Subject: Ceiling gantry cells with two robot arms

We prefabricate ceiling units for buildings: steel frames with pipes, ducts and cable trays already in them. The frames cover most of the floor, so arms standing beside them can't reach the middle. We want a ceiling-mounted gantry that carries two inverted six-axis industrial arms over the work. We expect to fit out 20 cells a year.

Each arm must carry 240 kg, tool included, with a reach of 2.9 m from its first axis to the wrist. The pair must travel at least 11 m along the cell at 0.9 m/s. Each arm must also shift at least 2 m across at 1.1 m/s while the other is drawn aside. The tool flange must get down to 0.7 m above the floor. Tools mate to ISO 9409-1, size 160. Please include a first tool for each arm, one for long pipes and one for smooth-sided ducts.

The structure may stand on 17 m by 11.5 m of floor and reach 5.6 m high. The slab takes 45 t in all. Between the column rows we need 6.3 m of clear floor. Trolleys come in from the sides through openings at least 3.5 m wide and 2.4 m high. At the loading end the first 3 m must have no columns. Our floor is not level, and nothing longer than 10 m gets through the door in one piece.

The halls are indoors, dusty, and sometimes hosed down, so we ask for IP65. Temperature varies by about 20 degrees over the year. There is 400 V three-phase and air at 6 bar. Our integrator supplies the control cabinets, the stop circuit and the fence. If power fails, no axis may drop, and if air or power fails, no tool may let go of its load.

Our fitters have a mobile crane and ordinary hand tools, and they will look after the cells themselves.

## Design

**What the brief fixes**

- A stretched arm gives the worst moment. About the shoulder axis A2, the load gives 240 kg × 9.81 × 2.79 m = 6.6 kN m. The arm's own links bring the total to an estimated 12.8 kN m. About A1 it is some 15 kN m.
- An arm weighs 1,145 kg. With its carriage and load it comes to about 2.6 t.
- Everything that travels along the cell is about 10 t.

**Keeping the floor free**

1. *One bridge on two raised runways.* Arms on floor tracks would take the clear floor. Two bridges, one for each arm, would need one more truck on each runway, with its drive. One bridge with two carriages serves both. The price is that the arms can't pass each other.

2. *Three columns a side, 5 m apart, with an overhang.* A fourth pair would stand in the loading area. The runway instead reaches 3.99 m past the first column's centre. A truck brings about 60 kN there, 2.27 m out at the end of travel. On a box of about 9.5 × 10⁹ mm⁴ the runway sinks roughly 0.4 mm, the slope over the column included.

3. *Runways in lengths of 2.8, 7.0 and 5.6 m.* A single beam of 15.4 m won't pass the door. The lengths meet on 23 mm end plates with twelve M24 bolts and two pins. At the overhanging joint the truck and the beam's weight give about 86 kN m. Over 0.68 m and six upper bolts that is 21 kN each.

4. *Levelling at both ends of the column.* Six jack screws set each foot plumb over 15 mm of grout. Shims of nominally 5 mm level the runway. Holes of 34 mm round M24 bolts let it shift 5 mm each way to gauge. The floor must be surveyed first: jack screws and anchors are drawn for 15 mm of grout, and low spots need longer ones.

**Running true over 12 m**

5. *Flat rails, roller blocks, rack and pinion.* Plain steel wheels would slip at about 0.15 × 100 kN = 15 kN, and lose their position. The two racks take the bridge's full 36 kN. Blocks rated 60 kN wrap round the rail, so they can hang as well as stand. With both arms at one side a truck's three blocks carry about 20 kN each, and both arms stretched the same way add at most 30 kN m / 1.67 m = 18 kN to an end one.

6. *One truck locates, the other floats.* A 20 degree change alters a 7.1 m span by 1.7 mm. The right truck slides 3 mm each way on two pins. Each truck grips its own rail between edge rollers and guide rollers, and so keeps its pinion's mesh.

7. *A bridge of four tubes.* Each is 550 × 500 × 12, welded in pairs side by side and end to end. Two loaded carriages at the middle bend it about 0.8 mm.

8. *Travel drives.* A 6 kW motor, a 16:1 gearbox and a 24-tooth pinion of module 5 give 7.2 kN continuously and 18 kN at peak. There is one on each carriage and one on each truck. Shock absorbers of 4.5 kJ end the travel. The bridge brings about 3.3 kJ to each: half of 5.1 kJ, and 7.2 kN of push over 0.1 m. With both arms at one side and a drive running away at 18 kN, one faces 0.6 × 5.1 + 1.8 = 4.9 kJ: a larger absorber must be chosen.

**Holding 240 kg upside down**

9. *Links of 1,350 and 1,200 mm, with A2 set 350 mm out.* They add up to 2.9 m; A2 stops 5° short of level, which leaves 2,896 mm. The base, column, upper arm and the two compact wrist castings are ductile iron. The forearm and fork, the bulkiest pieces beyond the elbow, are aluminium A356, since A2 and A3 must lift them.

10. *Joint drives.* Cycloidal reducers with their own main bearings save separate joint bearings; only A5 has one more, on the fork's far side. At 80 % efficiency:

| Axis | Ratio | Continuous / peak | Needed |
|---|---|---|---|
| A1 | 255 | 6.1 / 15.3 kN m | no gravity load |
| A2 | 335 | 8.0 / 15.9 kN m | 6.1 kN m with counterbalance, 7.0 with cold gas and the load 0.27 m beyond the flange |
| A3 | 250 | 6.0 / 15 kN m | about 4.7 kN m |
| A4, A5 | 218, 240 | 1.2 / 3.1 kN m | 0.57 kN m, load at flange |
| A6 | 155 | 0.8 / 2 kN m | load up to 0.34 m off axis |

The last three are held to their reducers' ratings, which are below what the motors could give.

    A ratio of 265 would leave A2 with 6.4 kN m, 0.6 short of the 7.0. At 335 the same motor holds a quarter more, and the axis turns at 80 degrees a second instead of 101. By weight its reducer is loaded no harder than A3's: 8.0 kN m on 78 kg, against 6.0 on 56. A2's peak is held to 15.9 kN m, where the motor could give 20.1, to spare the shoulder and its screws.

11. *A counterbalance that pushes.* Without it A2 would face 12.8 kN m against 8.0. A gas-loaded cylinder gives 32.5 kN on a lever of at most 212 mm, and takes 6.7 kN m. A steel spring of that force would be far bulkier.

12. *A trailing stop on A1.* The axis turns 370°, so a fixed stop would block part of its range. A lug pushes a loose dog along a curved guide onto a crush pad. The pad gives 71 × 35 mm × 40 MPa = 99 kN over 95 mm, or 9.4 kJ. The loaded arm brings an estimated 7.9 kJ. The drive must be off by then: still pushing with 6.1 kN m, it would add 2.1 kJ, more than the pad can take. A runaway drive won't be off: at its peak of 15.3 kN m it adds 5.2 kJ, which makes 13.1 kJ. As the arm's share is an estimate, the pad must take a tenth more: 14.4 kJ, or 152 kN over the same 95 mm. The lug, dog, guide and A1's bearings have to be worked out for that force.

13. *Wrist motors kept back.* Two sit on the forearm's rear, where they help to balance it, and one sits inside. Long shafts, mitre gears and belts lead forward. Splined quills let the wrist draw off forward and the rear motors backward.

**Leads and hoses**

14. Drag chains of 250 × 56 mm inside bend at a radius of 250. The thickest lead is 18 mm. The runway chain has 20 lanes for 19 leads. The arm's harness passes through the hollow A1. Beyond A1, tool air runs outside in a hose, and a sprung retraction box on the forearm takes up its slack.

**Making 20 cells a year**

- Columns, runways, bridge: S355 tube and plate, sawn, laser- or plasma-cut, and welded. Rail beds, caps, joint plates and mounting pads are milled after welding, which would otherwise pull them out of line.
- Arm links: sand castings with 1.5° draft, then milled and bored. Forty arms a year suit patterns better than dies.
- Rails and racks: C45, hardened and ground, in lengths of 1,398 mm.
- Gears: 16MnCr5, hobbed, case-hardened, ground.
- Shafts and flanges: turned, or sawn from ground bar.
- Hose box cover: thermoformed ABS. Connector box: bent sheet.
- Bought: motors with brakes, reducers, gearboxes, roller blocks, counterbalances, mitre gears, belts, chains, absorbers, tool changers, grippers, suction cups.

**Putting it up**

1. Set, anchor and grout the columns. Shim, bolt and pin the runways, then fit rails and racks.
2. Run on the blocks, lower the bridge, hang the carriages, fit the drives.
3. Build each arm on the bench: base, A1, column, upper arm, forearm, wrist, counterbalance.
4. Lift it to its carriage on eight M24 bolts and two pins. Fill A1 with oil, then couple the tool.

In service, lubricators feed rails and pinions. Gauge cartridges zero each arm axis.

**Check against the brief**

- 240 kg at 2.9 m: met by calculation with the load's centre up to 0.2 m beyond the flange, of which changer and disc take up 0.09 m: A5 then bears 1.04 kN m, and about 0.05 for its own parts, against 1.22. Missed at 0.27 m, where the load's 1.20 and those parts are too much; a load so far out needs larger A4 and A5 reducers. At 0.27 m A2 faces 6.1 kN m, 0.64 for the load's overhang and 0.23 for counterbalance gas 10 degrees colder than when it was charged: 7.0 against 8.0 continuous. A3 faces 5.3 against 6.0. The links' part is estimated, so the links must be weighed and A2 tested under load. The gas is charged near the year's mean temperature.
- Travel along: met, 12.1 m at 1 m/s.
- Travel across: met, 2.48 m at 1.25 m/s with the other arm at its outer end.
- Flange height: met, down to 0.29 m.
- Tool flange: met, ISO 9409-1-160.
- Floor and height: met, 15.4 × 10.2 m and 5.03 m. An arm can sweep past the structure at both ends and between the columns, so the fence or axis limits must allow for it.
- Mass: 37 t estimated, nearer 40 t if the pieces are added up; below 45 t either way, to be confirmed by weighing. That leaves about 5 t for ceiling units, trolleys and loads, whose weight must be asked of the buyer.
- Clear floor: met, 7.0 m.
- Side openings: met, 3.9 × 2.65 m.
- Loading end: met, 3.45 m free.
- Longest piece: met, the bridge at 8.7 m.
- Power failure: a spring-applied brake on every axis motor; to be tested. A2's and A3's must each hold about 21 N m, which their data have to show.
- Held loads: springs shut the grippers; missed with the suction frame. A non-return valve keeps its vacuum, for a holding time to be tested, but vacuum leaks away in the end. The frame must also have catches that springs close under the duct; their reach and stroke have to be worked out for the ducts' sizes, and they need room at its edges.
- First tools: included, a bar with three grippers of 250 N and a frame with four suction cups of 95 N. They suit light pipes and ducts only; a load near 240 kg needs its own tool.
- Fitters' own tools: missed in part. Rails, racks and motors come off with hand tools, but a new travel pinion goes on hot, a new motor on A1 to A5 needs its gear, shaft or quill put on warm, and wrist gears and A1's wheel need a press. So spare gearboxes, motors, A1 reducers and wrists come ready assembled, to be bolted in; that makes a dearer store, and the units taken off must go to a workshop with heat and a press. Before a motor comes off an arm, the arm must be blocked against rising as well as falling: the brake leaves with the motor, and the counterbalance still pushes. An arm must also be raised under the bridge, where the crane's hook can't go: lifting beams through the base's fork pockets have to be worked out.
- IP65: to be tested.
- Supplies: met, with motors for 400 V and tools for 6 bar. Cabinets, stop circuit and fence are left to the integrator.

Known trade-offs: the two A1 axes stay at least 2.22 m apart, the A1 crush pad must be replaced after an overrun, and the runway chain has one spare lane.

**Still open**

Not yet in the model that follows:

- Holding up its release: A1's stop, the bridge's larger absorbers and the duct catches.

design.py (build123d, millimetres) builds the pieces and their assembly, and ends with product, the parts list, where each made piece names the folder of its shop programs. Its other words: bodies: what moves as one, the first standing still; joins: how the copies of a body hold; joints: a tree, each at 0 in the pose drawn; stops: copies that meet at the end of a range; loops: pins that close a linkage; couples: gears, screws, belts and cables; followers: pushed along until they touch; cables: drawn only; order: each copy with the way it comes from, and how far; show: about six seconds of the product at work; stands: false if it is held, hung or bolted down; mounted: what a wall, door or bench holds; yearly: how many are made in a year; spec: the ratings, loads, sizes and flows of such a product; drives: what moves each axis; tools: tool points with their payload. Part 1 of 6:

FILE: design.py
"""Ceiling gantry with two inverted six-axis arms, 240 kg at 2.9 m each."""

import math
from contextlib import contextmanager
from dataclasses import dataclass
from functools import cache

from build123d import *


UP = (Align.CENTER, Align.CENTER, Align.MIN)
DOWN = (Align.CENTER, Align.CENTER, Align.MAX)
X, Y, Z = Vector(1, 0, 0), Vector(0, 1, 0), Vector(0, 0, 1)
DRAFT = 1.5  # degrees, on all sand castings
SLOPE = math.tan(math.radians(DRAFT))
LEAD_IN = 0.5  # chamfer on spigots, bores and shaft ends
PLAY, WIDE_PLAY = 0.04, 0.15  # off a spigot or a sliding shaft; off a large spigot in a casting
RING_PRESS, SEAL_PRESS = 0.012, 0.2  # interference of a bearing's rings on their seats (k5, N7), and of a seal's rubber jacket
PITCHES = {3: 0.5, 4: 0.7, 5: 0.8, 6: 1, 8: 1.25, 10: 1.5, 12: 1.75, 16: 2, 20: 2.5, 24: 3, 30: 1.5}  # M30 is a sensor's fine thread
CLEAR = {3: 3.4, 4: 4.5, 5: 5.5, 6: 6.6, 8: 9, 10: 11, 12: 13.5, 16: 17.5, 20: 22, 24: 26}


def tight(d):
    """A bore that is pressed onto a ground shaft: over twice IT6 smaller."""
    return d - (0.03 if d <= 30 else 0.04 if d <= 80 else 0.05)


def facing(origin, normal, along=None):
    """A face that looks along normal."""
    return Plane(origin, x_dir=along or (Y if abs(normal.X) > 0.9 else X), z_dir=normal)


def level(z, normal=Z):
    return facing((0, 0, z), normal)


def polar(r, degrees):
    return r * math.cos(math.radians(degrees)), r * math.sin(math.radians(degrees))


def circle(pitch_d, count, start=0):
    return [polar(pitch_d / 2, start + 360 * k / count) for k in range(count)]


def grid(xs, ys):
    return [(x, y) for x in xs for y in ys]


def spaced(length, pitch):
    """Even stations along a length, from its middle."""
    return [pitch * (k + 0.5) - length / 2 for k in range(round(length / pitch))]


CENTRE = [(0, 0)]


@dataclass
class Holes:
    """Holes into a face. spot: the diameter and height of a counterbore or spot face above it."""
    face: Plane
    spots: list
    d: float
    depth: float
    kind: str = "drill"  # or "tap", "ream", "notch"
    spot: tuple = None

    def places(self, frame=Location(), above=0):
        return [frame * self.face.location * Pos(x, y, above) for x, y in self.spots]


def notch(at, normal, depth=1):
    """The cone that the pin of a zeroing gauge on the next link drops into."""
    return Holes(facing(at, normal), CENTRE, 5, depth, "notch")


@dataclass
class Seat:
    """A machined face of a casting and its bores, each (diameter, depth). spot: as for Holes, where the face is sunk."""
    face: Plane
    bores: list
    spot: tuple = None


@dataclass
class Gear:
    module: float
    teeth: int
    width: float
    shaft: float
    key: tuple  # width, and height above the shaft, DIN 6885
    shrink: float = 0  # interference of a hub that goes on hot, and carries the whole torque by it

    @property
    def bore(self):
        return self.shaft - self.shrink if self.shrink else tight(self.shaft)


# Axes of an arm
A2_OUT, A2_UP, UPPER_ARM, FOREARM, FOREARM_DROP, FLANGE_OUT = 350, 675, 1350, 1200, 41, 240
RANGES = [(-185, 185), (-140, -5), (-120, 155), (-350, 350), (-122.5, 122.5), (-350, 350)]
SPEEDS = [105, 80, 107, 136, 129, 206]
PAYLOAD = 240
POSES = {"left": (-5, -122, 142, 0, 6, -9), "right": (-3, -132, 147, 0, -16, 0)}
ARM_X = {"left": -1865, "right": 2580}
BRIDGE_Y = -500

# Columns: x points out of the cell
ROW_X, COLUMN_YS = 4070, [20, 5020, 10020]
TUBE_W, TUBE_D, TUBE_WALL, TUBE_R, TUBE_L = 350, 800, 10, 25, 2572
FOOT_IN, FOOT_OUT, FOOT_D, FOOT_T = 560, 1020, 1080, 25
CAP_W, CAP_D, CAP_T = 760, 1000, 38
# A column is set plumb on its jack screws and grouted. A runway is levelled by the shims on the faced caps, and set to gauge in their holes, 5 each way
GROUT_T, GROUT_IN, JACK_D, SHIM_W, SHIM_T, CAP_HOLE_D, CAP_WASHER = 15, 20, 24, 100, 5, 34, (60, 25, 8)
JACK_HOLES = Holes(level(FOOT_T), grid((-390, 390, 810), (-470, 470)), JACK_D, FOOT_T + 6, "tap")
BRACE_W, BRACE_H, BRACE_Y, GUSSET_T = 560, 1200, 360, 20
GUSSET, CAP_GUSSET, GUSSET_NOSE, GUSSET_HOLLOW = (130, 260), (90, 410), 20, 20
ANCHORS = grid((-470, 470, 890), (-470, 470))
CAP_BOLT_YS, BEARING_POST_D, STIFFENER_T = (-446, 446), 50, 20  # stiffeners and posts lead the webs' load through the lower chord
CAP_BOLTS = grid((-260, 260), CAP_BOLT_YS)
BEARING_POST_HOLE = Holes(level(0, -Z), CENTRE, 24, 36, "tap")
SLING_HOLES = [Holes(facing((0, s * TUBE_D / 2, 0), s * Y, Z), [(365, 0), (2190, 0)], 50, TUBE_WALL + 2) for s in (-1, 1)]

# Runways
RUNWAY_W, CHORD_WALL, CHORD_R = 900, 12, 15
LOWER_H, WEB_H, UPPER_H, WEB_T = 160, 725, 110, 8
RUNWAY_Z = GROUT_T + FOOT_T + TUBE_L + CAP_T + SHIM_T
WEB_Z = RUNWAY_Z + LOWER_H
RUNWAY_TOP = WEB_Z + WEB_H + UPPER_H
RUNWAY_START = -3970
CHORDS = {"near": 2800, "second": 3500, "third": 3500, "far": 5600}
LENGTHS = [["near"], ["second", "third"], ["far"]]  # the middle length is butt-welded from two tubes
END_WEB, MIDDLE_WEB, BULKHEAD_PITCH = 2800, 1400, 700
INSIDE_W = RUNWAY_W - 2 * (CHORD_R + WEB_T)
TAB_ZS, TAB_H, TAB_OUT, SLOT_W = (160, 360, 565), 110, 3, 16
WEB_HOLES, WEB_HOLE_D = grid((-30, 30), (210, 305, 565, 665)), 12
HAND_HOLE, HAND_HOLE_AT = (360, 130), (170, 360)
JOINT_T, DUCT = 23, (520, 420)  # the joint plates are welded to both chords and both webs
JOINT_ROWS = {WEB_H - 45: (-380, -230, -80, 80, 230, 380), 360: (-380, 380), 45: (-380, -230, 230, 380)}
JOINT_HOLES = {
    "bolts": Holes(level(JOINT_T), [(x, z) for z, xs in JOINT_ROWS.items() for x in xs], CLEAR[24], JOINT_T + 2),
    "pins": Holes(level(JOINT_T), grid((-340, 340), [480]), 20, JOINT_T + 2, "ream"),
}
TROUGH_W, TROUGH_H, TROUGH_WALL, TROUGH_L, TROUGH_X = 300, 60, 4, 5100, 110
POST, POST_H, POST_YS = 100, 390, (-2250, 2250)
# Shock absorbers stand on z = 0, and are struck on x = 0 from +x
ABSORBER_D, ABSORBER_L, ABSORBER_UP, ABSORBER_STROKE, ABSORBER_OUT, ABSORBER_FOOT, ABSORBER_FOOT_X = 64, 326, 45, 100, 110, (160, 130, 20), -220
ABSORBER_HOLES = Holes(level(ABSORBER_FOOT[2]), grid((ABSORBER_FOOT_X - 30, ABSORBER_FOOT_X + 30), (-48, 48)), CLEAR[16], ABSORBER_FOOT[2])
STOP_L, STOP_W, STOP_H, STOP_X = 400, ABSORBER_FOOT[1], 110, -330
STOP_HOLES = Holes(level(STOP_H), ABSORBER_HOLES.spots, 16, 34, "tap")
# A switch cam's edge is an axis's home, and brakes it before the absorber
CAM, CAM_AHEAD, SENSOR_D, SENSOR_OUT, SENSOR_L = (400, 40, 90), 300, 30, 36, 100

# Rails, racks and roller blocks
RAIL_W, RAIL_T, RAIL_OVER, RAIL_SCREW_IN = 119.5, 29.5, 48, 86
RAIL_SCREWS, RACK_SCREWS = 14, 8  # in each length
BED_L, BED_IN, BED_W, BED_T, BED_STEP = 1385, 60, 90, 20, 4  # welded strips, milled in line afterwards: a seat and a shoulder for the rail, a step for the rack
RACK, RACK_TEETH, RACK_SCREW_IN = 39.5, 89, 15
RACK_GAP = 0.4  # each length ends in the middle of a tooth space, and short: a gauge rack laid over the joint sets its pitch
RACK_BACK = 50  # a runway's rack stands off its rail, for the guide rollers
TRAVEL_PINION = Gear(5, 24, 36, 55, (16, 4), shrink=0.08)
RACK_PITCH = math.pi * TRAVEL_PINION.module
RAIL_L = RACK_L = RACK_TEETH * RACK_PITCH
TRACK_YS = [RUNWAY_START + CHORDS["near"] + CHORDS["second"] + k * RAIL_L for k in range(-4, 7)]  # the middles of a runway's beds and rails
PINION_CAP, PINION_TAP = (75, 6), 12
FELT_PINION = Gear(TRAVEL_PINION.module, 26, 30, 12, None)  # greases the travel pinion
FELT_OFF, FELT_ANGLE = TRAVEL_PINION.module * (TRAVEL_PINION.teeth + FELT_PINION.teeth) / 2, 15
FELT_X, FELT_Y = polar(FELT_OFF, FELT_ANGLE)
PINION_IN = RAIL_W + RACK + TRAVEL_PINION.module * (TRAVEL_PINION.teeth / 2 - 1)  # from the rail's edge
RAIL_HOLES = Holes(level(17), grid(spaced(RAIL_L, RAIL_L / RAIL_SCREWS), [RAIL_SCREW_IN]), CLEAR[12], 19, spot=(20, RAIL_T - 17))
RACK_HOLES = Holes(level(27), grid(spaced(RACK_L, RACK_L / RACK_SCREWS), [RACK_SCREW_IN]), CLEAR[10], 29, spot=(17, RACK - 27))
RAIL_TAPS = Holes(level(0), RAIL_HOLES.spots, 12, BED_T + 4, "tap")
RACK_TAPS = {back: Holes(facing((0, RAIL_W + back, BED_STEP), Z), RACK_HOLES.spots, 10, BED_T + BED_STEP + 3, "tap") for back in (0, RACK_BACK)}
BEDS = {  # width, holes
    "Runway bed": (BED_W + RACK_BACK, RAIL_TAPS, RACK_TAPS[RACK_BACK]),
    "Rail bed": (BED_W, RAIL_TAPS, RACK_TAPS[0]),
    "Plain rail bed": (BED_W, RAIL_TAPS),
}
BLOCK_L, BLOCK_H, BLOCK_IN, BLOCK_OUT, BLOCK_XS = 290, 204, 36, 85, (-835, 0, 835)
ROLLER_D, ROLLER_X, WIPER_D, WIPER_T = 80, 95, 62, 10
BLOCK_HOLES = Holes(level(BLOCK_H / 2), grid((-48, -16, 16, 48), [-45]), 12, 25, "tap")
PLATE_L, PLATE_T = 2000, 40
GEARBOX_D, GEARBOX_FLANGE, GEARBOX_L, GEARBOX_RATIO = 200, 370, 160, 16
GEARBOX_PILOT, GEARBOX_THROW, GEARBOX_SWING = 208, 3, 12  # the pilot is eccentric: turned in its slots, the gearbox sets the mesh by 0.6 each way
GEARBOX_HOLES = Holes(facing((GEARBOX_THROW, 0, 20), Z), circle(330, 6), CLEAR[16], 20)
PINION_OUT = PLATE_T + (BLOCK_H + RAIL_T - RACK + TRAVEL_PINION.width) / 2 - BED_STEP
FELT_AT = PINION_OUT - PLATE_T - (TRAVEL_PINION.width + FELT_PINION.width) / 2
ARM_BUFFER = (70, 30, 10)  # diameter, height, stud
# Drag chains, 250 x 56 inside and self-supporting for 4 m. A shelf parts power from signals, and each lead has a lane of its own; the thickest, 18, bends at 13 diameters
CHAIN_R, CHAIN_Y, CHAIN_INSIDE, CHAIN_BAND, CHAIN_H = 250, 300, 250, 17, 84
CHAIN_LANE, CHAIN_LANES, CHAIN_DECKS = (22, 26), spaced(CHAIN_INSIDE, 25), (-15, 15)
CHAIN_END, CHAIN_BANDS = (60, CHAIN_INSIDE + 2 * CHAIN_BAND, CHAIN_H), [s * (CHAIN_INSIDE + CHAIN_BAND) / 2 for s in (-1, 1)]
CHAIN_END_HOLES = Holes(level(48), grid([0], CHAIN_BANDS), CLEAR[6], 48, spot=(11, CHAIN_H - 48))
BRIDGE_TROUGH_L, BRIDGE_CHAIN_X, TOW_ARM_X, TOW_TUBE, TOW_ARM_L, JUNCTION = 3350, 3400, 3780, 60, 550, 280
# Two flanged rollers on each runway carry and guide its chain's upper run, whose free length is then 3.25 m at most
SUPPORT_YS, SUPPORT_D, SUPPORT_FLANGE, SUPPORT_L = (4400, 6900), 100, 160, 320
SUPPORT_UP = POST_H + TROUGH_WALL + 2 * CHAIN_R - SUPPORT_D / 2 - 2
STAND_FOOT, STAND_LEG, STAND_T = 240, 40, 25
STAND_HOLES = [Holes(facing((s * (SUPPORT_L / 2 + STAND_LEG), SUPPORT_UP, STAND_T / 2), s * X), CENTRE, CLEAR[12], STAND_LEG + 2) for s in (-1, 1)]
SUPPORT_TAPS = [Holes(level(s * SUPPORT_L / 2, s * Z), CENTRE, 12, 26, "tap") for s in (-1, 1)]


def chain_taps(origin, normal, along, depth):
    return Holes(facing(origin, normal, along), CHAIN_END_HOLES.spots, 6, depth, "tap")


TROUGH_HOLES = chain_taps((0, TROUGH_WALL, COLUMN_YS[1] - RUNWAY_START - TROUGH_L), Y, -Z, TROUGH_WALL + 2)

# Bridge and carriages
BRIDGE_W, BRIDGE_H, BRIDGE_HALF = 1100, 500, 3850  # four tubes, welded
BRIDGE_RAILS, RUNWAY_RACKS, RACK_START = 5, 9, TRACK_YS[1]
TRUCK_W, TRUCK_DRIVE_Y, TRUCK_BUFFER_IN, BOLSTER_W, BOLSTER_H = 530, 790, 330, 200, 120
BOLSTER_IN, BOLSTER_L, TRUCK_PINION_IN = 50, BRIDGE_W + 60, PINION_IN + RACK_BACK
# Each truck holds its rail between the blocks' edge rollers and three guide rollers behind it, and so keeps its pinion's mesh. The left truck locates the bridge;
# the right one floats across on two pins, and takes up what the gauge varies
GUIDE_D, GUIDE_W, GUIDE_STUD, GUIDE_XS = 47, 24, (20, 36), (-600, 0, 600)
GUIDE_Y, GUIDE_HOLDER = RAIL_W + GUIDE_D / 2 + 0.05, (100, 45, 86)
GUIDE_HOLE = Holes(level(GUIDE_HOLDER[2]), CENTRE, GUIDE_STUD[0], GUIDE_STUD[1] + 6, "tap")
TRUCK_FLOAT, FLOAT_BOLSTER, FLOAT_BOLSTER_L, FLOAT_XS, FLOAT_PIN_D, FLOAT_BUSH_D = 3, (140, 110), 1000, (-440, 440), 50, 55
LUG_R, LUG_TOP, LUG_T, LUG_UP = 50, 150, 40, BOLSTER_H - FLOAT_BOLSTER[1] / 2
FLOAT_PIN_L = FLOAT_BOLSTER[0] + 2 * (LUG_T + 2 * TRUCK_FLOAT + 1)
FLOAT_PIN = ([(FLOAT_PIN_D, 0, FLOAT_PIN_L)], [])
FLOAT_PIN_HOLES = [Holes(face, CENTRE, PINION_TAP, 30, "tap") for face in (level(0, -Z), level(FLOAT_PIN_L))]
FLOAT_SEATS = {s: [Seat(facing((s * FLOAT_BOLSTER[0] / 2, 0, FLOAT_BOLSTER_L / 2 + x), s * X, Z), [(tight(FLOAT_PIN_D), 15)]) for x in FLOAT_XS] for s in (-1, 1)}
LUG_SEAT = Seat(level(LUG_T), [(FLOAT_BUSH_D, LUG_T + 0.5)])
SKIRT_L, SKIRT_T, SKIRT_DOWN, SKIRT_UP, SKIRT_RELIEF = 1900, 25, 137, 123, (1240, 30)
NOTCH_TOP, NOTCH_BOTTOM, NOTCH_UP = 320, 440, 28
BOOM_W, BOOM_H, BOOM_L, BOOM_UP = 850, 200, 1200, 85
RAIL_X = ROW_X - RUNWAY_W / 2 - RAIL_OVER
RAIL_Y = BRIDGE_W / 2 + RAIL_OVER
TRUCK_Z = RUNWAY_TOP + BED_T + (RAIL_T + BLOCK_H) / 2
BRIDGE_Z = TRUCK_Z + PLATE_T + BOLSTER_H
CARRIAGE_Z = BRIDGE_Z - BED_T - (RAIL_T + BLOCK_H) / 2
BRIDGE_BULKHEAD_XS, BRIDGE_DUCT = (700, 1400, 2100, 2800, 3600), (340, 300)
PLUG_WELDS = Holes(facing((0, BRIDGE_H / 2, 0), Y, Z), grid(BRIDGE_BULKHEAD_XS, spaced(300, 60)), 20, CHORD_WALL + 1)
BRIDGE_TRAVEL = (-1750, 10350)
CARRIAGE_W, ARM_OFFSET, CARRIAGE_DRIVE_X = 1380, 340, -815
PAD_L, PAD_W, PAD_T, PAD_OUT, PAD_BOLT = 305, 110, 20, 425, 85
PAD_ANGLES, PIN_D = (45, 135, 225, 315), 20
PAD_HOLES = [Holes(level(PAD_T), spots, CLEAR[d], PAD_T + 2) for spots, d in ((grid([0], (-PAD_BOLT, PAD_BOLT)), 24), (CENTRE, PIN_D))]
BASE_PINS = circle(2 * PAD_OUT, 2, PAD_ANGLES[0])
BASE_BOLTS = [tuple(Vector(PAD_OUT, s * PAD_BOLT).rotate(Axis.Z, a))[:2] for a in PAD_ANGLES for s in (-1, 1)]
TOW_POST_H = round(RUNWAY_TOP + POST_H + TROUGH_WALL + 2 * CHAIN_R + CHAIN_H - BRIDGE_Z - BRIDGE_H)
TOW_W, TOW_H, TOW_REACH, TOW_T, TOW_Y = 80, round(BRIDGE_Z + BRIDGE_H + 2 * CHAIN_R - CARRIAGE_Z), 500, 25, 646  # the bracket that tows a carriage's chain
TOW_HOLES = Holes(facing((0, 0, TOW_T / 2), -Y), grid((-20, 20), [0]), 12, 25, "tap")
TOW_CHAIN_HOLES = chain_taps((TOW_Y - CHAIN_Y, TOW_H, TOW_T / 2), Y, Z, 16)
TRUCK_SEAT = Seat(facing((TRUCK_DRIVE_Y - GEARBOX_THROW, TRUCK_PINION_IN, PLATE_T), Z), [(GEARBOX_PILOT, PLATE_T + 0.5)])
TRUCK_HOLES = {
    "blocks": Holes(level(PLATE_T), [(b + x, y) for b in BLOCK_XS for x, y in BLOCK_HOLES.spots], CLEAR[12], PLATE_T + 2),
    "gearbox": Holes(TRUCK_SEAT.face, GEARBOX_HOLES.spots, 16, PLATE_T + 4, "tap"),
    "felt": Holes(level(PLATE_T), [(TRUCK_DRIVE_Y - FELT_X, TRUCK_PINION_IN + FELT_Y)], 12, PLATE_T + 4, "tap"),
    "sensor": Holes(level(PLATE_T), [(0, 420)], SENSOR_D, PLATE_T + 3, "tap"),
    "lubricator": Holes(facing((-PLATE_L / 2, 170, PLATE_T / 2), -X), CENTRE, 16, 25, "tap"),
}
CARRIAGE_DRIVE = (CARRIAGE_DRIVE_X, PINION_IN - RAIL_Y)  # the plate's z points down, its y to the near side
CARRIAGE_SEAT = Seat(facing((CARRIAGE_DRIVE_X + GEARBOX_THROW, CARRIAGE_DRIVE[1], PLATE_T), Z), TRUCK_SEAT.bores)
CARRIAGE_WINDOW, CARRIAGE_WINDOW_AT = (90, 260), (-560, -370)  # shows the felt pinion, and passes the grease lines
CARRIAGE_HOLES = {
    "blocks": Holes(level(PLATE_T - 10), [(b + x, s * (RAIL_Y - y)) for s in (-1, 1) for b in BLOCK_XS for x, y in BLOCK_HOLES.spots], CLEAR[12], 32, spot=(20, 10)),
    "gearbox": Holes(CARRIAGE_SEAT.face, GEARBOX_HOLES.spots, 16, PLATE_T + 4, "tap"),
    "arm": Holes(facing((ARM_OFFSET, 0, PLATE_T), Z), BASE_BOLTS, 24, PLATE_T + 6, "tap"),
    **{end: Holes(facing((s * (PLATE_L / 2 + ABSORBER_OUT), 260, 0), -Z, s * X), ABSORBER_HOLES.spots, 16, PLATE_T + 4, "tap") for end, s in (("left", -1), ("right", 1))},
    "felt": Holes(level(PLATE_T), [(CARRIAGE_DRIVE_X + FELT_X, CARRIAGE_DRIVE[1] + FELT_Y)], 12, PLATE_T + 4, "tap"),
    "sensor": Holes(level(PLATE_T), [(-800, 80)], SENSOR_D, PLATE_T + 3, "tap"),
    "spare": Holes(level(PLATE_T), grid((-400, -350, -300, -250), [380]) + grid((-620, -520), (150, 330)), 16, 25, "tap"),
    "lubricator": Holes(level(PLATE_T), grid([-380], (-230, -520)), 16, PLATE_T + 4, "tap"),
    "lamp": Holes(level(PLATE_T), [(810, -560)], 16, PLATE_T + 4, "tap"),
    "pins": Holes(facing((ARM_OFFSET, 0, PLATE_T), Z), BASE_PINS, tight(PIN_D), 30, "ream"),
    "tow": Holes(level(PLATE_T), [(ARM_OFFSET, x - TOW_Y) for x, _ in TOW_HOLES.spots], CLEAR[12], PLATE_T + 2),
}


# Servo motors: flange on z = 0, shaft toward -z
@dataclass
class Motor:
    name: str
    square: float
    length: float
    pilot: float
    holes: Holes
    shaft: tuple  # diameter, length
    key: tuple
    torques: tuple  # N m at stall and at peak
    kg: float
    plug: float  # diameter of the power plug: M40 or M23
    lead: float  # diameter of the power lead: 6 or 1.5 mm2
    seal: float  # outside diameter of the shaft seal


LARGE = Motor("AC servo motor 6 kW 400 V, flange 192, with 24 V brake, resolver, thermistor and oil-tight shaft seal", 192, 260, 180, Holes(level(18), circle(215, 4, 45), CLEAR[12], 18), (38, 80), (10, 3), (30, 75), 26, 46, 16, 55)
SMALL = Motor("AC servo motor 2.5 kW 400 V, flange 116, with 24 V brake, resolver, thermistor and oil-tight shaft seal", 116, 200, 110, Holes(level(11), circle(130, 4, 45), CLEAR[8], 11), (20, 40), (6, 2.5), (9, 25), 8.5, 24, 12, 35)
PLUG_D, PLUG_L, PLUG_BACK, PLUG_APART = 24, 45, 45, 40
UNIT_SEAL_W = 7


# Zeroing gauges: a cartridge's sprung pin stands off the notch until a dial gauge presses it in
@dataclass
class Ear:
    """Holds a cartridge on a reducer's case. outline: (radius, z) corners."""
    angle: float
    outline: list
    hole: Holes


GAUGE_REACH, LONG_GAUGE_REACH, GAUGE_GAP, GAUGE_THREAD, EAR_W = 16, 46, 2, 14, 18
NOTCHES = {"A1": (247, 265), "A2": (217, -10), "A3": (153, -2), "A4": (91, -6), "A5": (66, 54), "A6": (96, 4)}  # radius about the axis, and place along it


def radial_ear(axis, angle, rim, face):
    """Reaches from a case's rim and face over the next link."""
    r, z = NOTCHES[axis]
    top = r + GAUGE_GAP + GAUGE_REACH
    under, foot = top - GAUGE_THREAD, min(top - GAUGE_THREAD, rim) - 1
    outline = [(under, z - 7), (top, z - 7), (top, face + 24), (foot, face + 24), (foot, face + 1), (under, face + 1)]
    return Ear(angle, outline, Holes(facing((*polar(top, angle), z), Vector(polar(1, angle)), Z), CENTRE, 8, GAUGE_THREAD, "tap"))


def axial_ear(axis, angle, length):
    """Stands on a case's rim, which is fluted behind it."""
    r, z = NOTCHES[axis]
    top = z + GAUGE_GAP + GAUGE_REACH
    outline = [(r - 12, top - GAUGE_THREAD), (r + 10, top - GAUGE_THREAD), (r + 10, top), (r - 12, top)]
    return Ear(angle, outline, Holes(level(top), [polar(r, angle)], 8, GAUGE_THREAD, "tap", spot=(16, length - top)))


def oil_holes(r, z, *angles):
    return tuple(Holes(facing((*polar(r - 4, a), z), Vector(polar(1, a)), Z), CENTRE, 16, 56, "tap", spot=(26, 4)) for a in angles)


# Cycloidal reducers: the carrier's face on z = 0, the body toward +z
@dataclass
class Reducer:
    ratio: int
    kg: float
    carrier: list  # steps (diameter, from, to); the last one runs in the main bearings
    bores: list
    case: list
    bearing: tuple  # radial section, width
    carrier_holes: Holes
    case_holes: Holes
    shaft: list
    shaft_bores: list
    key: tuple  # seat diameter, middle, length, (width, height)
    lugs: tuple = ()
    closed: bool = False  # the case has a back wall, which carries the end of the input shaft
    sealed: bool = False  # the carrier and the input shaft have lip seals at the back too
    ear: Ear = None
    oil: tuple = ()  # holes to fill and drain it
    gallery: float = 0  # height of an oil room between the rear main bearing and the back seal
    torques: tuple = None  # N m, rated and on starting and stopping, where these are less than its motor gives
    case_share: float = 0.3  # of its mass


SHAFT_D, KEY, KEY_L, KEY_SUNK = 20, (6, 2.5), 14, 3.5  # DIN 6885 A 6 x 6
A1_PINION, A1_WHEEL = Gear(2.5, 27, 25, LARGE.shaft[0], LARGE.key), Gear(2.5, 81, 25, 100, (12, 3))
WRIST_PINION, A4_WHEEL, A5_WHEEL = Gear(1.5, 26, 18, SHAFT_D, KEY), Gear(1.5, 70, 18, 65, KEY), Gear(1.5, 70, 18, 40, KEY)
BACKLASH = 0.15
MAIN_CIRCLE = circle(405, 16, 11.25)
# The hanging A1 reducer is filled through one pipe until oil shows at the other, which vents it: both open above its upper main bearing
A1_PORT_Z, A1_PORT_ANGLES, OIL_PIPE_D, OIL_PIPE_L, OIL_PIPE_HEAD = 116, (-33, 33), 16, 182, (24, 20)
A1_PORTS = tuple(Holes(facing((*polar(184, 180 + a), A1_PORT_Z), Vector(polar(1, 180 + a)), Z), CENTRE, 12, 20, "tap", spot=(18, 2)) for a in A1_PORT_ANGLES)
A1_OIL_WAYS = Holes(facing((-160, 0, A1_PORT_Z), -X), CENTRE, 12, 70), Holes(level(0, -Z), [(-90, 0)], 20, A1_PORT_Z + 7)  # through the carrier, from the gallery to the gear room
A4_ANVIL_BORE = 44  # a rim inside the A4 input, which stands on an anvil through the carrier's bore while its wheel and bearing are pressed home
A5_ANVIL_BORE = 20  # lets an anvil through the A5 carrier while the input's pulley is pressed on; the swing body closes it
REDUCERS = {
    "A1": Reducer(85, 82, [(380, 0, 10), (320, 10, 134)], [(100.1, 0, 134)], [(370, 12, 24), (440, 24, 54), (370, 54, 132)], (16, 22),
                  Holes(level(84), [polar(135, a) for a in range(-140, 141, 35)], CLEAR[16], 84, spot=(26, 50)), Holes(level(24, -Z), MAIN_CIRCLE, CLEAR[12], 30),
                  [(100, -29, -4), (110, -4, -0.2), (100, -0.2, 130)], [(76, -29, 122), (85, 122, 130)], (100, -16.5, 22, A1_WHEEL.key), sealed=True, oil=A1_PORTS, gallery=16),
    "A2": Reducer(335, 78, [(320, 0, 100)], [(60.1, 0, 100)], [(440, 15, 70), (370, 70, 110)], (16, 22),
                  Holes(level(0, -Z), circle(284, 12, 15), 16, 30, "tap"), Holes(level(30, -Z), MAIN_CIRCLE, CLEAR[12], 40, spot=(20, 15)),
                  [(60, -30, 107)], [(tight(38), -30, 42)], (38, 6, 72, LARGE.key), lugs=(-76, 104), closed=True,
                  ear=radial_ear("A2", -30, 220, 15), oil=oil_holes(220, 56, 0, 180), torques=(8000, 15900)),
    "A3": Reducer(250, 56, [(280, 0, 100)], [(60.1, 0, 100)], [(400, 15, 70), (330, 70, 110)], (16, 22),
                  Holes(level(0, -Z), circle(200, 10, 18), 16, 30, "tap"), Holes(level(30, -Z), circle(365, 16, 11.25), CLEAR[12], 40, spot=(20, 15)),
                  [(60, -233, -153), (36, -153, -30), (60, -30, 107)], [(tight(38), -233, -161)], (38, -197, 72, LARGE.key), lugs=(-179, 144), closed=True,
                  ear=radial_ear("A3", 180, 200, 15), oil=oil_holes(200, 56, 90, 270)),
    "A4": Reducer(81, 15, [(160, 0, 80)], [(52, 0, 7), (48, 7, 10), (72.1, 10, 24.2), (65.1, 24.2, 80)], [(222, 9, 79), (190, 79, 84)], (8, 12),
                  Holes(level(62), circle(136, 12, 15), CLEAR[10], 62, spot=(17, 18)), Holes(level(79), circle(206, 12, 15), 8, 20, "tap"),
                  [(72, 10.2, 24), (65, 24, 80.2), (72, 80.2, 96), (65, 96, 114)], [(A4_ANVIL_BORE, 10.2, 24), (48, 24, 86), (52, 86, 93), (53, 93, 114)], (65, 105, KEY_L, KEY),
                  ear=radial_ear("A4", 180, 111, 9), torques=(1225, 3060)),
    "A5": Reducer(89, 12, [(160, 0, 60)], [(A5_ANVIL_BORE, 0, 4.8), (30.1, 4.8, 60)], [(190, 10, 42), (220, 42, 52), (190, 52, 58)], (7, 10),
                  Holes(level(47), [polar(66, a) for a in range(26, 335, 28)], CLEAR[10], 47, spot=(17, 13)), Holes(level(52), circle(206, 16, 11.25), CLEAR[8], 10),
                  [(30, 5, 62), (SHAFT_D, 62, 89)], [], (SHAFT_D, 78, KEY_L, KEY), sealed=True, torques=(1225, 3060), case_share=0.23),
    "A6": Reducer(155, 12, [(140, 0, 73)], [(36.1, 19.8, 73)], [(190, 12, 71), (150, 71, 75)], (7, 10),
                  Holes(level(0, -Z), circle(120, 12, 15), 10, 20, "tap"), Holes(level(24, -Z), circle(172, 16, 11.25), CLEAR[8], 47, spot=(14, 12)),
                  [(36, 20, 147), (30, 147, 182), (SHAFT_D, 182, 199)], [], (SHAFT_D, 190, KEY_L, KEY), ear=axial_ear("A6", -90, 71), torques=(800, 2000)),
}
R1, R2, R3, R4, R5, R6 = REDUCERS.values()
SEALS = {20: (20, 35, 7), 26: (26, 42, 7), 60: (60, 80, 8), 70: (70, 85, 8), 75: (75, 95, 8)}  # DIN 3760
SEAL = SEALS[60]
BEARINGS = {"6004": (20, 42, 12), "6304": (20, 52, 15), "16012": (60, 95, 11), "6306": (30, 72, 19), "6808": (40, 52, 7)}
OPEN_BEARINGS = ("16012", "6306")  # the swing body's oil runs through them
FLOAT = 0.04  # off the seat of a bearing ring that must slide
CIRCLIP, SHAFT_CIRCLIP = (55, 2.15, 2), (19, 1.3, 1.2)  # the groove's diameter and width, and the ring's thickness: DIN 472 52 x 2, DIN 471 20 x 1.2
PINION_CIRCLIP = (44.5, 1.85, 1.75)  # DIN 472 42 x 1.75
NEEDLES = (20, 26, 16)  # HK2016

# Base: z points away from the mounting face, x forward
BASE_W, BASE_DIAGONAL, BASE_FOOT, BASE_H, BASE_WALL, BASE_DECK = 830, 940, 35, 208, 18, 165
A1_FACE = BASE_H + R1.case[1][2]
BASE_BODY = [(BASE_FOOT, 410, 820), (178, 385, 775), (200, 300, 520)]  # z, length, width
BASE_DRUM = [(320, BASE_FOOT), (290, 172), (232, 202), (230, BASE_H)]
BASE_RIB_Y, BASE_RIB_T, BASE_BLOCK, BASE_NOSE_X, BASE_NOSE_D = 200, 16, (650, 250, 135), 285, 130
FORK_POCKET, FORK_POCKET_AT = (150, 80), (292, 117)
BASE_SEATS = {"foot": Seat(level(0, -Z), []), "reducer": Seat(level(BASE_H), [(R1.case[-1][0], BASE_H - BASE_DECK + 1)])}
BOX_X, BOX_D, BOX_W, BOX_H, BOX_LIP, SHEET, BEND_R = -345, 120, 400, 335, 25, 2.5, 2.5
BOX_END_T, GASKET_FREE, GASKET_FITTED, RIVET_NUT_HEAD, LID_FLANGE = 6, 3, 2, 10, 20  # the heads of the lid's nuts limit the squeeze of its gasket
HARNESS_HOLE, HARNESS_PORT, HARNESS_Z, HARNESS_THREAD, HARNESS_GLAND_L = 50, 86, 92, 80, 16
GAUGE_BLOCK = (60, 70, 66)
# A1's trailing stop: the column's lug pushes a dog along its guide onto a crush pad, half a degree past the range. The pad gives 95 mm at 100 kN, 9.5 kJ,
# against the 7.9 kJ of the loaded arm and its rotor at full speed, and is renewed afterwards
TRAIL_R, TRAIL_SWING, TRAIL_GUIDE, TRAIL_H = 278, 16, (110, 65), 47  # the guide, the pad and the shoe: width, and degrees to each side
TRAIL_AT = Rot(0, 0, 180) * Pos(TRAIL_R, 0, BASE_H)
TRAIL_PAD, DOG_D, DOG_H, DOG_SHOE, DOG_SHOE_H, DOG_PLAY = (71, 15), 50, 94, (72, 10), 35, 0.2
TRAIL_POCKET = (DOG_SHOE[0] + DOG_PLAY, DOG_SHOE[1] + TRAIL_SWING + 2 * TRAIL_PAD[1])
TRAIL_SLOT = (DOG_D + DOG_PLAY, TRAIL_SWING + 22, DOG_D / 2)
TRAIL_HOLES = {  # its ends take the pad's thrust, and its outer rail the dog's tipping
    16: Holes(facing((-TRAIL_R, 0, 28), Z), [polar(TRAIL_R + r, a) for r, a in grid((-25, 25), (-60.5, 60.5))], CLEAR[16], 30, spot=(26, TRAIL_H - 28)),
    10: Holes(facing((-TRAIL_R, 0, TRAIL_H), Z), [polar(TRAIL_R + 45.5, a) for a in spaced(96, 12)], CLEAR[10], TRAIL_H + 2),
}
BASE_HOLES = {
    "mount": Holes(level(BASE_FOOT - 2), BASE_BOLTS, CLEAR[24], BASE_FOOT + 4, spot=(48, 3)),
    "pins": Holes(level(0, -Z), BASE_PINS, PIN_D, 24, "ream"),  # blind, so that a hanging pin can't drop through
    "pin vents": Holes(level(0, -Z), BASE_PINS, 8, BASE_FOOT + 2),
    "reducer": Holes(level(BASE_H), MAIN_CIRCLE, 12, 24, "tap"),
    "block": Holes(level(BASE_H), grid([BASE_NOSE_X], (-20, 20)), 8, 18, "tap"),
    "box": Holes(level(BASE_FOOT), grid([BOX_X - 50], (-150, 150)), 8, 18, "tap"),
    "earth": Holes(level(BASE_FOOT), [(-290, -290)], 8, 18, "tap"),
    **{f"trail {d}": Holes(facing((0, 0, BASE_H), Z, -X), holes.spots, d, d + 12, "tap") for d, holes in TRAIL_HOLES.items()},
    **{f"oil pipe {a}": Holes(facing((*polar(342, 180 + a), A1_FACE - A1_PORT_Z), Vector(polar(1, 180 + a)), Z), CENTRE, OIL_PIPE_D + 2, 30) for a in A1_PORT_ANGLES},
}
BASE_PIN_PILOTS = [Holes(Plane(at), CENTRE, PIN_D - 0.5, BASE_HOLES["pins"].depth + 0.6, "notch") for at in BASE_HOLES["pins"].places()]
GAUGE_BLOCK_HOLES = {
    "screws": Holes(level(GAUGE_BLOCK[2] - 14), grid([0], (-20, 20)), CLEAR[8], GAUGE_BLOCK[2] - 12, spot=(14, 14)),
    "gauge": Holes(facing((NOTCHES["A1"][0] + GAUGE_GAP + LONG_GAUGE_REACH - BASE_NOSE_X, 0, NOTCHES["A1"][1] - BASE_H), X), CENTRE, 8, 43, "tap", spot=(16, 20)),
}
# Connector box and resolver board, in (across, up) from the middle of the box
BOARD_W, BOARD_H, BOARD_T, BOARD_UP, SPACER_H = 240, 130, 1.6, 70, 10
BOARD_HOLES, BOARD_PLUGS, BOARD_INLET = grid((-114, -36, 36, 114), (-59, 59)), grid(spaced(216, 36), [-56]), (84, 56)
LID_SCREWS = grid(spaced(480, 120), (15 - BOX_H / 2, BOX_H / 2 - 15))
SOCKETS = {"Motor socket": (0, -98, 63), "Data socket": (-110, -98, 25), "Media socket": (110, -98, 32)}  # and the thread's diameter

# Rotating column
PILOT_DEPTH, A1_MOTOR_Z = 5, 345
A1_OFFSET = A1_WHEEL.module * (A1_PINION.teeth + A1_WHEEL.teeth) / 2
TABLE = [(247, A1_FACE - PILOT_DEPTH), (247, 326), (240, 333), (240, 360)]
TABLE_TOP, TABLE_FLOOR, GEAR_ROOM_DEPTH, GEAR_ROOM_GAP, CABLE_BORE = 343, 308, 38, 5, 70
CABLE_BOSS_Z, HARNESS_CLAMP, HARNESS_CLAMP_FOOT = 336, (62, -108), 110
CABLE_TUBE = ([(CABLE_BORE - 0.1, 126, CABLE_BOSS_Z - 6)], [(CABLE_BORE - 6, 126, CABLE_BOSS_Z - 6)])  # keeps the harness off the A1 input and the oil in
TABLE_WELL, MOTOR_RING = [(214, TABLE_FLOOR), (222, TABLE_FLOOR + 8), (222, 360)], (172, 198)
CHEEK_R, CHEEK_WALL, CHEEK_FLOOR, CHEEK_ROUND = 217, 18, 44, 22
WINDOW, A2_LAND = [(168, CHEEK_FLOOR + 10), (163, 230)], [(174, 0), (176, PILOT_DEPTH)]
CHEEK_CORNERS = [(48, 300), (62, 680), (250, 300)]
CHEEK_SIDE = facing((A2_OUT, 142, A2_UP), Vector(0.2, 1, 0.1), Vector(1, -0.2, 0))
CHEEK_FLARE = [(236, 290), (236, 335), (680, 640), (680, 950)]
A2_MOTOR_Y = 40
TAIL_PIVOT, TAIL_R, TAIL_YS, TAIL_ROOT = (-480, 630), 52, (-138, -192), [(-262, 376), (-130, 275), (-20, 275), (-20, 345), (-150, 462)]
A2_STOP, STOP_BLOCK = (335, -40, 417), (70, 66)
A1_LUG, A1_LUG_T = [(236, 278), (304, 278), (304, 308), (286, 324), (236, 324)], 50
DRAIN_AT, DRAIN_RECESS, DRAIN_FLOOR = (-239, 0, 326), (30, 48, 10), 312
BALANCER_Y, EYE_W, EYE_D, PIN_OD, PIN_SUNK, BALANCER_ARM = -250, 60, 120, 50, 54, 212
PIN_FACE = BALANCER_Y + EYE_W / 2
BARREL_D, BARREL_L, PISTON_D, ROD_D, ROD_L = 80, 470, 50, 40, 525  # the piston sweeps 0.46 L
ACCUMULATOR, ACCUMULATOR_AT = [(20, 0), (52, 20), (65, 55), (65, 175), (52, 210), (16, 230)], (68, -125, 190)  # 2 L each
COLUMN_SEATS = {
    "A1": Seat(level(A1_FACE - PILOT_DEPTH, -Z), [(R1.carrier[0][0], PILOT_DEPTH)]),
    "A1 motor": Seat(facing((-A1_OFFSET, 0, A1_MOTOR_Z), Z), [(LARGE.pilot, PILOT_DEPTH), (78, 52)]),
    "A2": Seat(facing((A2_OUT, -PILOT_DEPTH, A2_UP), -Y), [(R2.carrier[0][0], PILOT_DEPTH), (SEAL[1], PILOT_DEPTH + SEAL[2]), (68, 50)]),
    "A2 motor": Seat(facing((A2_OUT, A2_MOTOR_Y, A2_UP), Y), [(LARGE.pilot, PILOT_DEPTH)], spot=(252, 5)),
    "pin": Seat(facing((TAIL_PIVOT[0], PIN_FACE, TAIL_PIVOT[1]), -Y), [(tight(PIN_OD), PIN_SUNK)], spot=(76, 5)),
    "tube": Seat(level(A1_FACE - PILOT_DEPTH + GEAR_ROOM_DEPTH, -Z), [(tight(CABLE_TUBE[0][0][0]), 35)]),  # the tube's weight holds it on this shoulder
}
COLUMN_HOLES = {
    "A1": Holes(level(A1_FACE, -Z), R1.carrier_holes.spots, 16, 30, "tap"),
    "A1 motor": Holes(COLUMN_SEATS["A1 motor"].face, LARGE.holes.spots, 12, 26, "tap"),
    "A2": Holes(COLUMN_SEATS["A2 motor"].face, R2.carrier_holes.spots, CLEAR[16], 42, spot=(27, 5)),
    "A2 motor": Holes(COLUMN_SEATS["A2 motor"].face, LARGE.holes.spots, 12, 26, "tap"),
    "pin": Holes(COLUMN_SEATS["pin"].face.offset(-PIN_SUNK), CENTRE, 16, 33, "tap"),
    "buffers": Holes(facing(Vector(A2_STOP) + X * STOP_BLOCK[0] / 2, X), CENTRE, 10, STOP_BLOCK[0] + 3, "tap"),
    "drain": Holes(facing(DRAIN_AT, -X), CENTRE, 16, 23, "tap"),  # the lowest place of the hanging arm's A1 oil
    "A1 notch": notch((NOTCHES["A1"][0], 0, NOTCHES["A1"][1]), X),
    "A2 notch": notch((A2_OUT, -NOTCHES["A2"][1], A2_UP + NOTCHES["A2"][0]), Z, 2),
    "clamp": Holes(level(TABLE_FLOOR), [HARNESS_CLAMP], 12, 18, "tap"),
    "fixture": Holes(level(TABLE_FLOOR), [polar(205, a) for a in (100, 135, -45, -80)], 8, 60),  # hold the casting on the mill
}

# Upper arm: x from A2 to A3, z to the rear
ARM_WALL, A2_HUB_Y, A3_HUB_Y = 12, -70, -185
ARM_ROWS = [  # x, outer and inner side, half the width, the facets
    (-150, -345, -84, 135, 52), (0, -368, -86, 148, 56), (150, -390, -104, 152, 58), (300, -406, -148, 148, 58),
    (450, -417, -178, 143, 56), (600, -421, -192, 138, 54), (750, -419, -199, 135, 52), (900, -408, -202, 135, 50),
    (1050, -389, -203, 140, 46), (1200, -362, -203, 152, 40), (1350, -326, -201, 158, 32), (1500, -262, -198, 95, 14),
]
SHOULDER = [(-160, -132), (18, -246), (42, -440), (-160, -440)]  # what is cut from the body over A2
A2_HUB = [(222, 0), (222, 58), (208, 70), (110, 96)]
A3_HUB = [(202, 0), (202, 58), (186, 76), (100, 100)]
HUB_ROOM, HUB_DOME, HUB_PILOT = 58, 82, 12
PIN_LUG, PIN_LUG_Y = (112, 110, 264), -174
HOSE_BOSSES, HOSE_BOSS_Y, BOSS_D = (180, 1075), -415, 44
ARM_SEATS = {
    "A2": Seat(facing((0, A2_HUB_Y, 0), Y), [(R2.case[-1][0], HUB_PILOT)]),
    "A3": Seat(facing((UPPER_ARM, A3_HUB_Y, 0), Y), [(R3.case[-1][0], HUB_PILOT)]),
    "pin": Seat(facing((0, PIN_FACE, BALANCER_ARM), -Y), [(tight(PIN_OD), PIN_SUNK)], spot=(76, 6)),
}
ARM_HOLES = {
    "A2": Holes(ARM_SEATS["A2"].face, R2.case_holes.spots, 12, 24, "tap"),
    "A3": Holes(ARM_SEATS["A3"].face, R3.case_holes.spots, 12, 24, "tap"),
    "pin": Holes(ARM_SEATS["pin"].face.offset(-PIN_SUNK), CENTRE, 16, 34, "tap"),
    "hose": Holes(facing((0, HOSE_BOSS_Y, 0), -Y), grid(HOSE_BOSSES, [0]), 12, 18, "tap", spot=(50, 5)),
    "drain A2": Holes(facing((-110, -175, 0), -Y), grid([0], (-95, 95)), 8, 55),
    "drain A3": Holes(facing((UPPER_ARM + 60, -320, 0), -Y), grid([0], (-100, 100)), 8, 50),
    "harness in": Holes(facing((15, -315, 0), -X), CENTRE, HARNESS_HOLE, 32),
    "harness out": Holes(facing((1080, -295, 146), Z), CENTRE, HARNESS_HOLE, 24),
}

# Forearm: x from A3 to the wrist
FOREARM_REAR, FOREARM_FRONT, FOREARM_WALL = -220, 660, 14
FOREARM_ROWS = [  # x, lowest and highest z, half the width, corner radius
    (-220, -186, 104, 78, 30), (-110, -188, 124, 94, 44), (0, -188, 138, 102, 56), (110, -184, 132, 104, 68), (220, -175, 112, 104, 80),
    (330, -164, 91, 105, 92), (440, -155, 76, 107, 101), (550, -152, 70, 110, 106),
]
FOREARM_COLLAR = [(133, 0), (133, 24), (116, 34), (116, 70), (122, 76), (122, 92), (114, 100), (100, 130)]
ELBOW_R, ELBOW_ROOM, A3_FACE, A3_FLANGE_Y, A3_FLANGE_T, A3_BOLT_Y = 156, 128, -115, 110, 18, -80
A3_STOP = (238, -150, 0)
SHAFT_OFFSET = A4_WHEEL.module * (WRIST_PINION.teeth + A4_WHEEL.teeth) / 2
HOSE_BOX_Z, HOSE_BOX_BOSSES = 162, (-170, 135, 205)
# A sleeve in each wrist motor's bore steadies its quill and long shaft, which then whirls at 7300 rpm, against a top speed of 5150
MOTOR_BORES, STEADY_REACH = [(SMALL.pilot, 20), (106, 26)], 198
STEADY = ([(52, -STEADY_REACH, -20), (SMALL.pilot + 0.08, -20, -5)], [(42 + FLOAT, -STEADY_REACH, -100), (44, -100, -5)])
FOREARM_SEATS = {
    "A3": Seat(facing((0, A3_FACE - PILOT_DEPTH, 0), -Y), [(R3.carrier[0][0], PILOT_DEPTH), (SEAL[1], PILOT_DEPTH + SEAL[2]), (68, 46)]),
    "flange": Seat(facing((0, A3_FLANGE_Y, 0), Y), [(240, 24)]),
    "wrist": Seat(facing((FOREARM_FRONT, 0, -FOREARM_DROP), X), [(188, 22)]),
    "A4 motor": Seat(facing((FOREARM_REAR, 0, -FOREARM_DROP - SHAFT_OFFSET), -X), MOTOR_BORES),
    "A5 motor": Seat(facing((FOREARM_REAR, 0, -FOREARM_DROP + SHAFT_OFFSET), -X), MOTOR_BORES),
}
WRIST_CIRCLE, MOTOR_FLANGE_CIRCLE = circle(244, 12, 15), circle(282, 8, 22.5)
FOREARM_HOLES = {
    "A3": Holes(facing((0, A3_BOLT_Y, 0), Y), R3.carrier_holes.spots, CLEAR[16], 37, spot=(32, 5)),
    "flange": Holes(FOREARM_SEATS["flange"].face, MOTOR_FLANGE_CIRCLE, 10, 20, "tap"),
    "wrist": Holes(FOREARM_SEATS["wrist"].face, WRIST_CIRCLE, 10, 36, "tap"),
    **{motor: Holes(FOREARM_SEATS[motor].face, SMALL.holes.spots, 8, 17, "tap") for motor in ("A4 motor", "A5 motor")},
    "box": Holes(level(HOSE_BOX_Z), grid(HOSE_BOX_BOSSES, [0]), 12, 24, "tap", spot=(50, 5)),
    "buffers": Holes(facing(Vector(A3_STOP) + Z * STOP_BLOCK[0] / 2, Z), CENTRE, 10, STOP_BLOCK[0] + 3, "tap"),
    "harness": Holes(facing((330, 108, -36), Y), CENTRE, 32, 24),
    "notch": notch((0, A3_FACE - NOTCHES["A3"][1], -NOTCHES["A3"][0]), -Z),
}
MOTOR_FLANGE = ([(240 - WIDE_PLAY, -6, 0), (306, 0, A3_FLANGE_T)], [(68, -6, 13), (LARGE.pilot, 13, A3_FLANGE_T)])
MOTOR_FLANGE_HOLES = {
    "screws": Holes(level(A3_FLANGE_T), MOTOR_FLANGE_CIRCLE, CLEAR[10], A3_FLANGE_T + 2),
    "motor": Holes(level(A3_FLANGE_T), LARGE.holes.spots, 12, 28, "tap"),
}

# Wrist: from the wrist centre, x forward, y along A5
HOUSING_X, HOUSING_L, HOUSING_WALL = FOREARM_FRONT - FOREARM, 125, 66
PINION_BEARINGS, A6_BEARING = (11, 48), 8  # where they begin in the housing
PINION_GROOVE = PINION_BEARINGS[1] + BEARINGS["6004"][2]  # each pair lies between a shoulder and a circlip
HOUSING = ([(188 - WIDE_PLAY, -5, 0), (266, 0, 20), (226, 20, HOUSING_L)],
           [(SMALL.pilot, -5, 0), (52, 0, A6_BEARING + 7), (48, A6_BEARING + 7, HOUSING_WALL), (190, HOUSING_WALL, HOUSING_L)])
HOUSING_SEATS = [Seat(facing((0, s * SHAFT_OFFSET, HOUSING_WALL), Z), [(42, HOUSING_WALL - PINION_BEARINGS[0]), (SEALS[20][1], HOUSING_WALL - 2)]) for s in (-1, 1)]
HOUSING_HOLES = {
    "shafts": Holes(level(-5, -Z), grid([0], (-SHAFT_OFFSET, SHAFT_OFFSET)), 27, 20),
    "flange": Holes(level(20), WRIST_CIRCLE, CLEAR[10], 22),
    "reducer": Holes(level(30, -Z), R4.case_holes.spots, CLEAR[8], HOUSING_L - 28, spot=(14, 30)),
    "motor": Holes(level(-5, -Z), SMALL.holes.spots, 8, 17, "tap"),
    **{name: Holes(facing((s * 110, 0, 82), s * X), CENTRE, 16, 20, "tap", spot=(26, 4)) for name, s in (("oil", 1), ("drain", -1))},
}
A4_FACE, A5_FACE, A6_FACE, WRIST_PILOT = -336, 50, 219, 4
A4_WHEEL_X, A5_WHEEL_X, CROSS_X = -450, -472, -215.5
# A quill on each rear motor carries the steady bearing, and its hardened spline slides in grease in the long shaft's end: the wrist draws off forward, the motor backward
QUILL_SPLINE, SPLINE_PLAY, SPLINE_IN = Gear(0.7, 18, 20, 0, None), 0.04, 19  # 10 MPa on its flanks at the motor's limit of 17.5 N m
QUILL_OFF, QUILL_L, QUILL_BEARING, QUILL_NECK = 6, 224, 176, (10.5, 12)  # the hob runs out in the neck
QUILL = [(36, 0, 46), (26, 46, QUILL_BEARING), (SHAFT_D, QUILL_BEARING, 192), (QUILL_SPLINE.module * (QUILL_SPLINE.teeth + 2), 192, QUILL_L)]
QUILL_HUB, QUILL_GROOVE = Seat(level(0, -Z), [(tight(SHAFT_D), 34)]), QUILL_BEARING + BEARINGS["6004"][2]
QUILL_RELIEF = Holes(facing((QUILL[0][0] / 2, 0, 30), X), CENTRE, 8, 12)  # the keyway ends in it
QUILL_PILOT, QUILL_CENTRE = Holes(QUILL_HUB.face, CENTRE, 18, 35, "notch"), 3
SPLINE_SOCKET, SPLINE_DEPTH, SPLINE_MOUTH = Holes(level(0, -Z), CENTRE, 11.5, 26), 21, 16
SHAFT_REAR = FOREARM_REAR - FOREARM + QUILL_OFF + QUILL_L - SPLINE_IN
A6_SHAFT_REAR = HOUSING_X - 5 + SMALL.shaft[1] + 1
COUPLING_L = 60
COUPLING = ([(43, 0, 50), (40, 50, COUPLING_L)], [(tight(SHAFT_D), 0, COUPLING_L)])  # its bearing takes the thrust of the A6 shaft's mitre gear
COUPLING_AT = Pos(0, 0, -70)  # from its motor's flange
LARGE_MITRE, SMALL_MITRE = (2.5, 40, 39, 62, 60), (2, 28, 20, 37, 34)  # module, teeth, toe and back from the apex, hub diameter
TUBE_LENGTH = CROSS_X - LARGE_MITRE[2] - A5_WHEEL_X
A5_TUBE = ([(40, 0, 50), (43, 50, 129), (40, 129, TUBE_LENGTH)], [(22, 0, TUBE_LENGTH - NEEDLES[2]), (NEEDLES[1], TUBE_LENGTH - NEEDLES[2], TUBE_LENGTH)])
CROSS_BEARINGS, BELT_FLOOR, PULLEY_AT, PULLEY_L, FORK_HALF = (67, 91), 92, 112, 27, 139
PULLEY_TEETH, BELT_PITCH, BELT_W, BELT_LINE = 22, 8, 21, 0.8  # 8M, 608 long: 1 more than its centres take
PULLEY_R = PULLEY_TEETH * BELT_PITCH / 2 / math.pi - BELT_LINE
PULLEY_GAPS, PULLEY_GAP_D = circle(2 * PULLEY_R - 1.8, PULLEY_TEETH), 5
BELT_T, TENSIONER_AT, TENSIONER_THROW, TENSIONER_H = 2.3, (-128, 10), 4, 45  # a toothed idler of the pulleys' size inside the belt; its eccentric takes up 0.3 to 1.9
CARTRIDGE = ([(106 - WIDE_PLAY, 64, BELT_FLOOR), (132, BELT_FLOOR, 100), (66, 100, 111)], [(37, 64, 67), (42, 67, 91), (52, 91, 111)])
TRUNNION = ([(60 - FLOAT, 34, 46), (75, 46, 80), (160 - WIDE_PLAY, 80, BELT_FLOOR), (190, BELT_FLOOR, 102), (66, 102, 111)], [(37, 34, 67), *CARTRIDGE[1][1:]])
HOLDER_GROOVE, HOUSING_GROOVE = CROSS_BEARINGS[1] + BEARINGS["6304"][2], A6_BEARING - CIRCLIP[1]
SPACERS = {  # each gear, pulley and bearing is pressed home against one: the shaft's diameter, from and to
    "Bearing spacer": (SHAFT_D, PINION_BEARINGS[0] + BEARINGS["6004"][2], PINION_BEARINGS[1]),
    "A4 pinion spacer": (SHAFT_D, HOUSING_WALL, A4_WHEEL_X - HOUSING_X),
    "A5 pinion spacer": (SHAFT_D, HOUSING_WALL, A5_WHEEL_X - HOUSING_X),
    "A5 mitre spacer": (SHAFT_D, LARGE_MITRE[3], CROSS_BEARINGS[0]),
    "A6 mitre spacer": (SHAFT_D, SMALL_MITRE[3], CROSS_BEARINGS[0]),
    "Pulley spacer": (SHAFT_D, HOLDER_GROOVE, PULLEY_AT),
    "Rear tube spacer": (40, A5_WHEEL.width, A5_TUBE[0][1][1] - BEARINGS["6808"][2]),
    "Front tube spacer": (40, A5_TUBE[0][1][2] + BEARINGS["6808"][2], CROSS_X - LARGE_MITRE[3] - A5_WHEEL_X),
}
CARTRIDGE_HOLES = Holes(level(100), circle(120, 4, 45), CLEAR[6], 10)
TRUNNION_HOLES = Holes(level(102), circle(176, 8, 22.5), CLEAR[8], 12)
TRUNNION_GAUGE = Holes(TRUNNION_HOLES.face, [(NOTCHES["A5"][0], 0)], 8, 25, "tap")  # under the belt cover
BELT_ROOM, FORK_RIM, FORK_BLEND = (112, 68, 46), 12, 40  # radius at A5, radius at the cross shaft, half the waist
FORK_GAP, GAP_X, GAP_SIZE, FORK_THROAT, FORK_ROOM = 116, CROSS_X + 20, (340, 280), 76, (57, 124)
FORK_NECK, NECK_ROOM = [(90, 0), (92, 30), (72, 125)], [(55, 0), (55, 36), (76, 42), (66, 90), (55, 115)]
FORK_SEATS = {
    "A4": Seat(facing((A4_FACE - WRIST_PILOT, 0, 0), -X), [(R4.carrier[0][0], WRIST_PILOT)]),
    **{f"A5 {s}": Seat(facing((0, s * BELT_FLOOR, 0), s * Y), [(d, 36)]) for s, d in ((-1, 160), (1, R5.case[0][0]))},
    **{f"cross {s}": Seat(facing((CROSS_X, s * BELT_FLOOR, 0), s * Y), [(106, 32)]) for s in (-1, 1)},
}
A5_BUFFER, A5_STOP, A5_BUFFER_SEAT = (25, 15, 6, 12), 123.5, (14, 70)  # the swing body's flange meets it at this angle


def a5_buffer_face(side):
    along, out = (X.rotate(Axis.Y, -side * angle) for angle in (A5_STOP, A5_STOP - 90))
    return facing(X * CROSS_X + along * A5_BUFFER_SEAT[0] + out * A5_BUFFER_SEAT[1], out, Y)


COVER_SCREWS = [polar(BELT_ROOM[0] + 6, a) for a in (-115, -40, 40, 115)] + [(CROSS_X + x, y) for x, y in (polar(BELT_ROOM[1] + 6, a) for a in (-80, 80, 180))]
FORK_HOLES = {
    "A4": Holes(facing((A4_FACE, 0, 0), -X), R4.carrier_holes.spots, 10, 22, "tap"),
    **{f"A5 {s}": Holes(FORK_SEATS[f"A5 {s}"].face, holes.spots, 8, 18, "tap") for s, holes in ((-1, TRUNNION_HOLES), (1, R5.case_holes))},
    **{f"cross {s}": Holes(FORK_SEATS[f"cross {s}"].face, CARTRIDGE_HOLES.spots, 6, 15, "tap") for s in (-1, 1)},
    **{f"cover {s}": Holes(facing((0, s * FORK_HALF, 0), s * Y), COVER_SCREWS, 5, 12, "tap") for s in (-1, 1)},
    **{f"tensioner {s}": Holes(FORK_SEATS[f"A5 {s}"].face, [(TENSIONER_AT[0] - TENSIONER_THROW, TENSIONER_AT[1])], 10, 24, "tap") for s in (-1, 1)},
    **{f"buffer {s}": Holes(a5_buffer_face(s), CENTRE, A5_BUFFER[2], 19, "tap", spot=(26, 7)) for s in (-1, 1)},
    **{name: Holes(facing((CROSS_X - 5, 0, s * 78), s * Z), CENTRE, 16, 30, "tap", spot=(26, 8)) for name, s in (("oil", -1), ("drain", 1))},
    "notch": notch((A4_FACE - NOTCHES["A4"][1], -NOTCHES["A4"][0], 0), -Y),
}
COVER_ROWS, COVER_ROOM = [(0, 12), (8, 11.5), (16, 6), (22, -8)], [(0, -1), (10, -4), (16, -14)]  # height, and growth from the belt room's outline
COVER_HOLES = Holes(level(6), COVER_SCREWS, CLEAR[5], 8, spot=(9.5, 16))
SWING_R, SWING_HALF, SWING_FLANGE = 90, 54, (190, 128, 148)
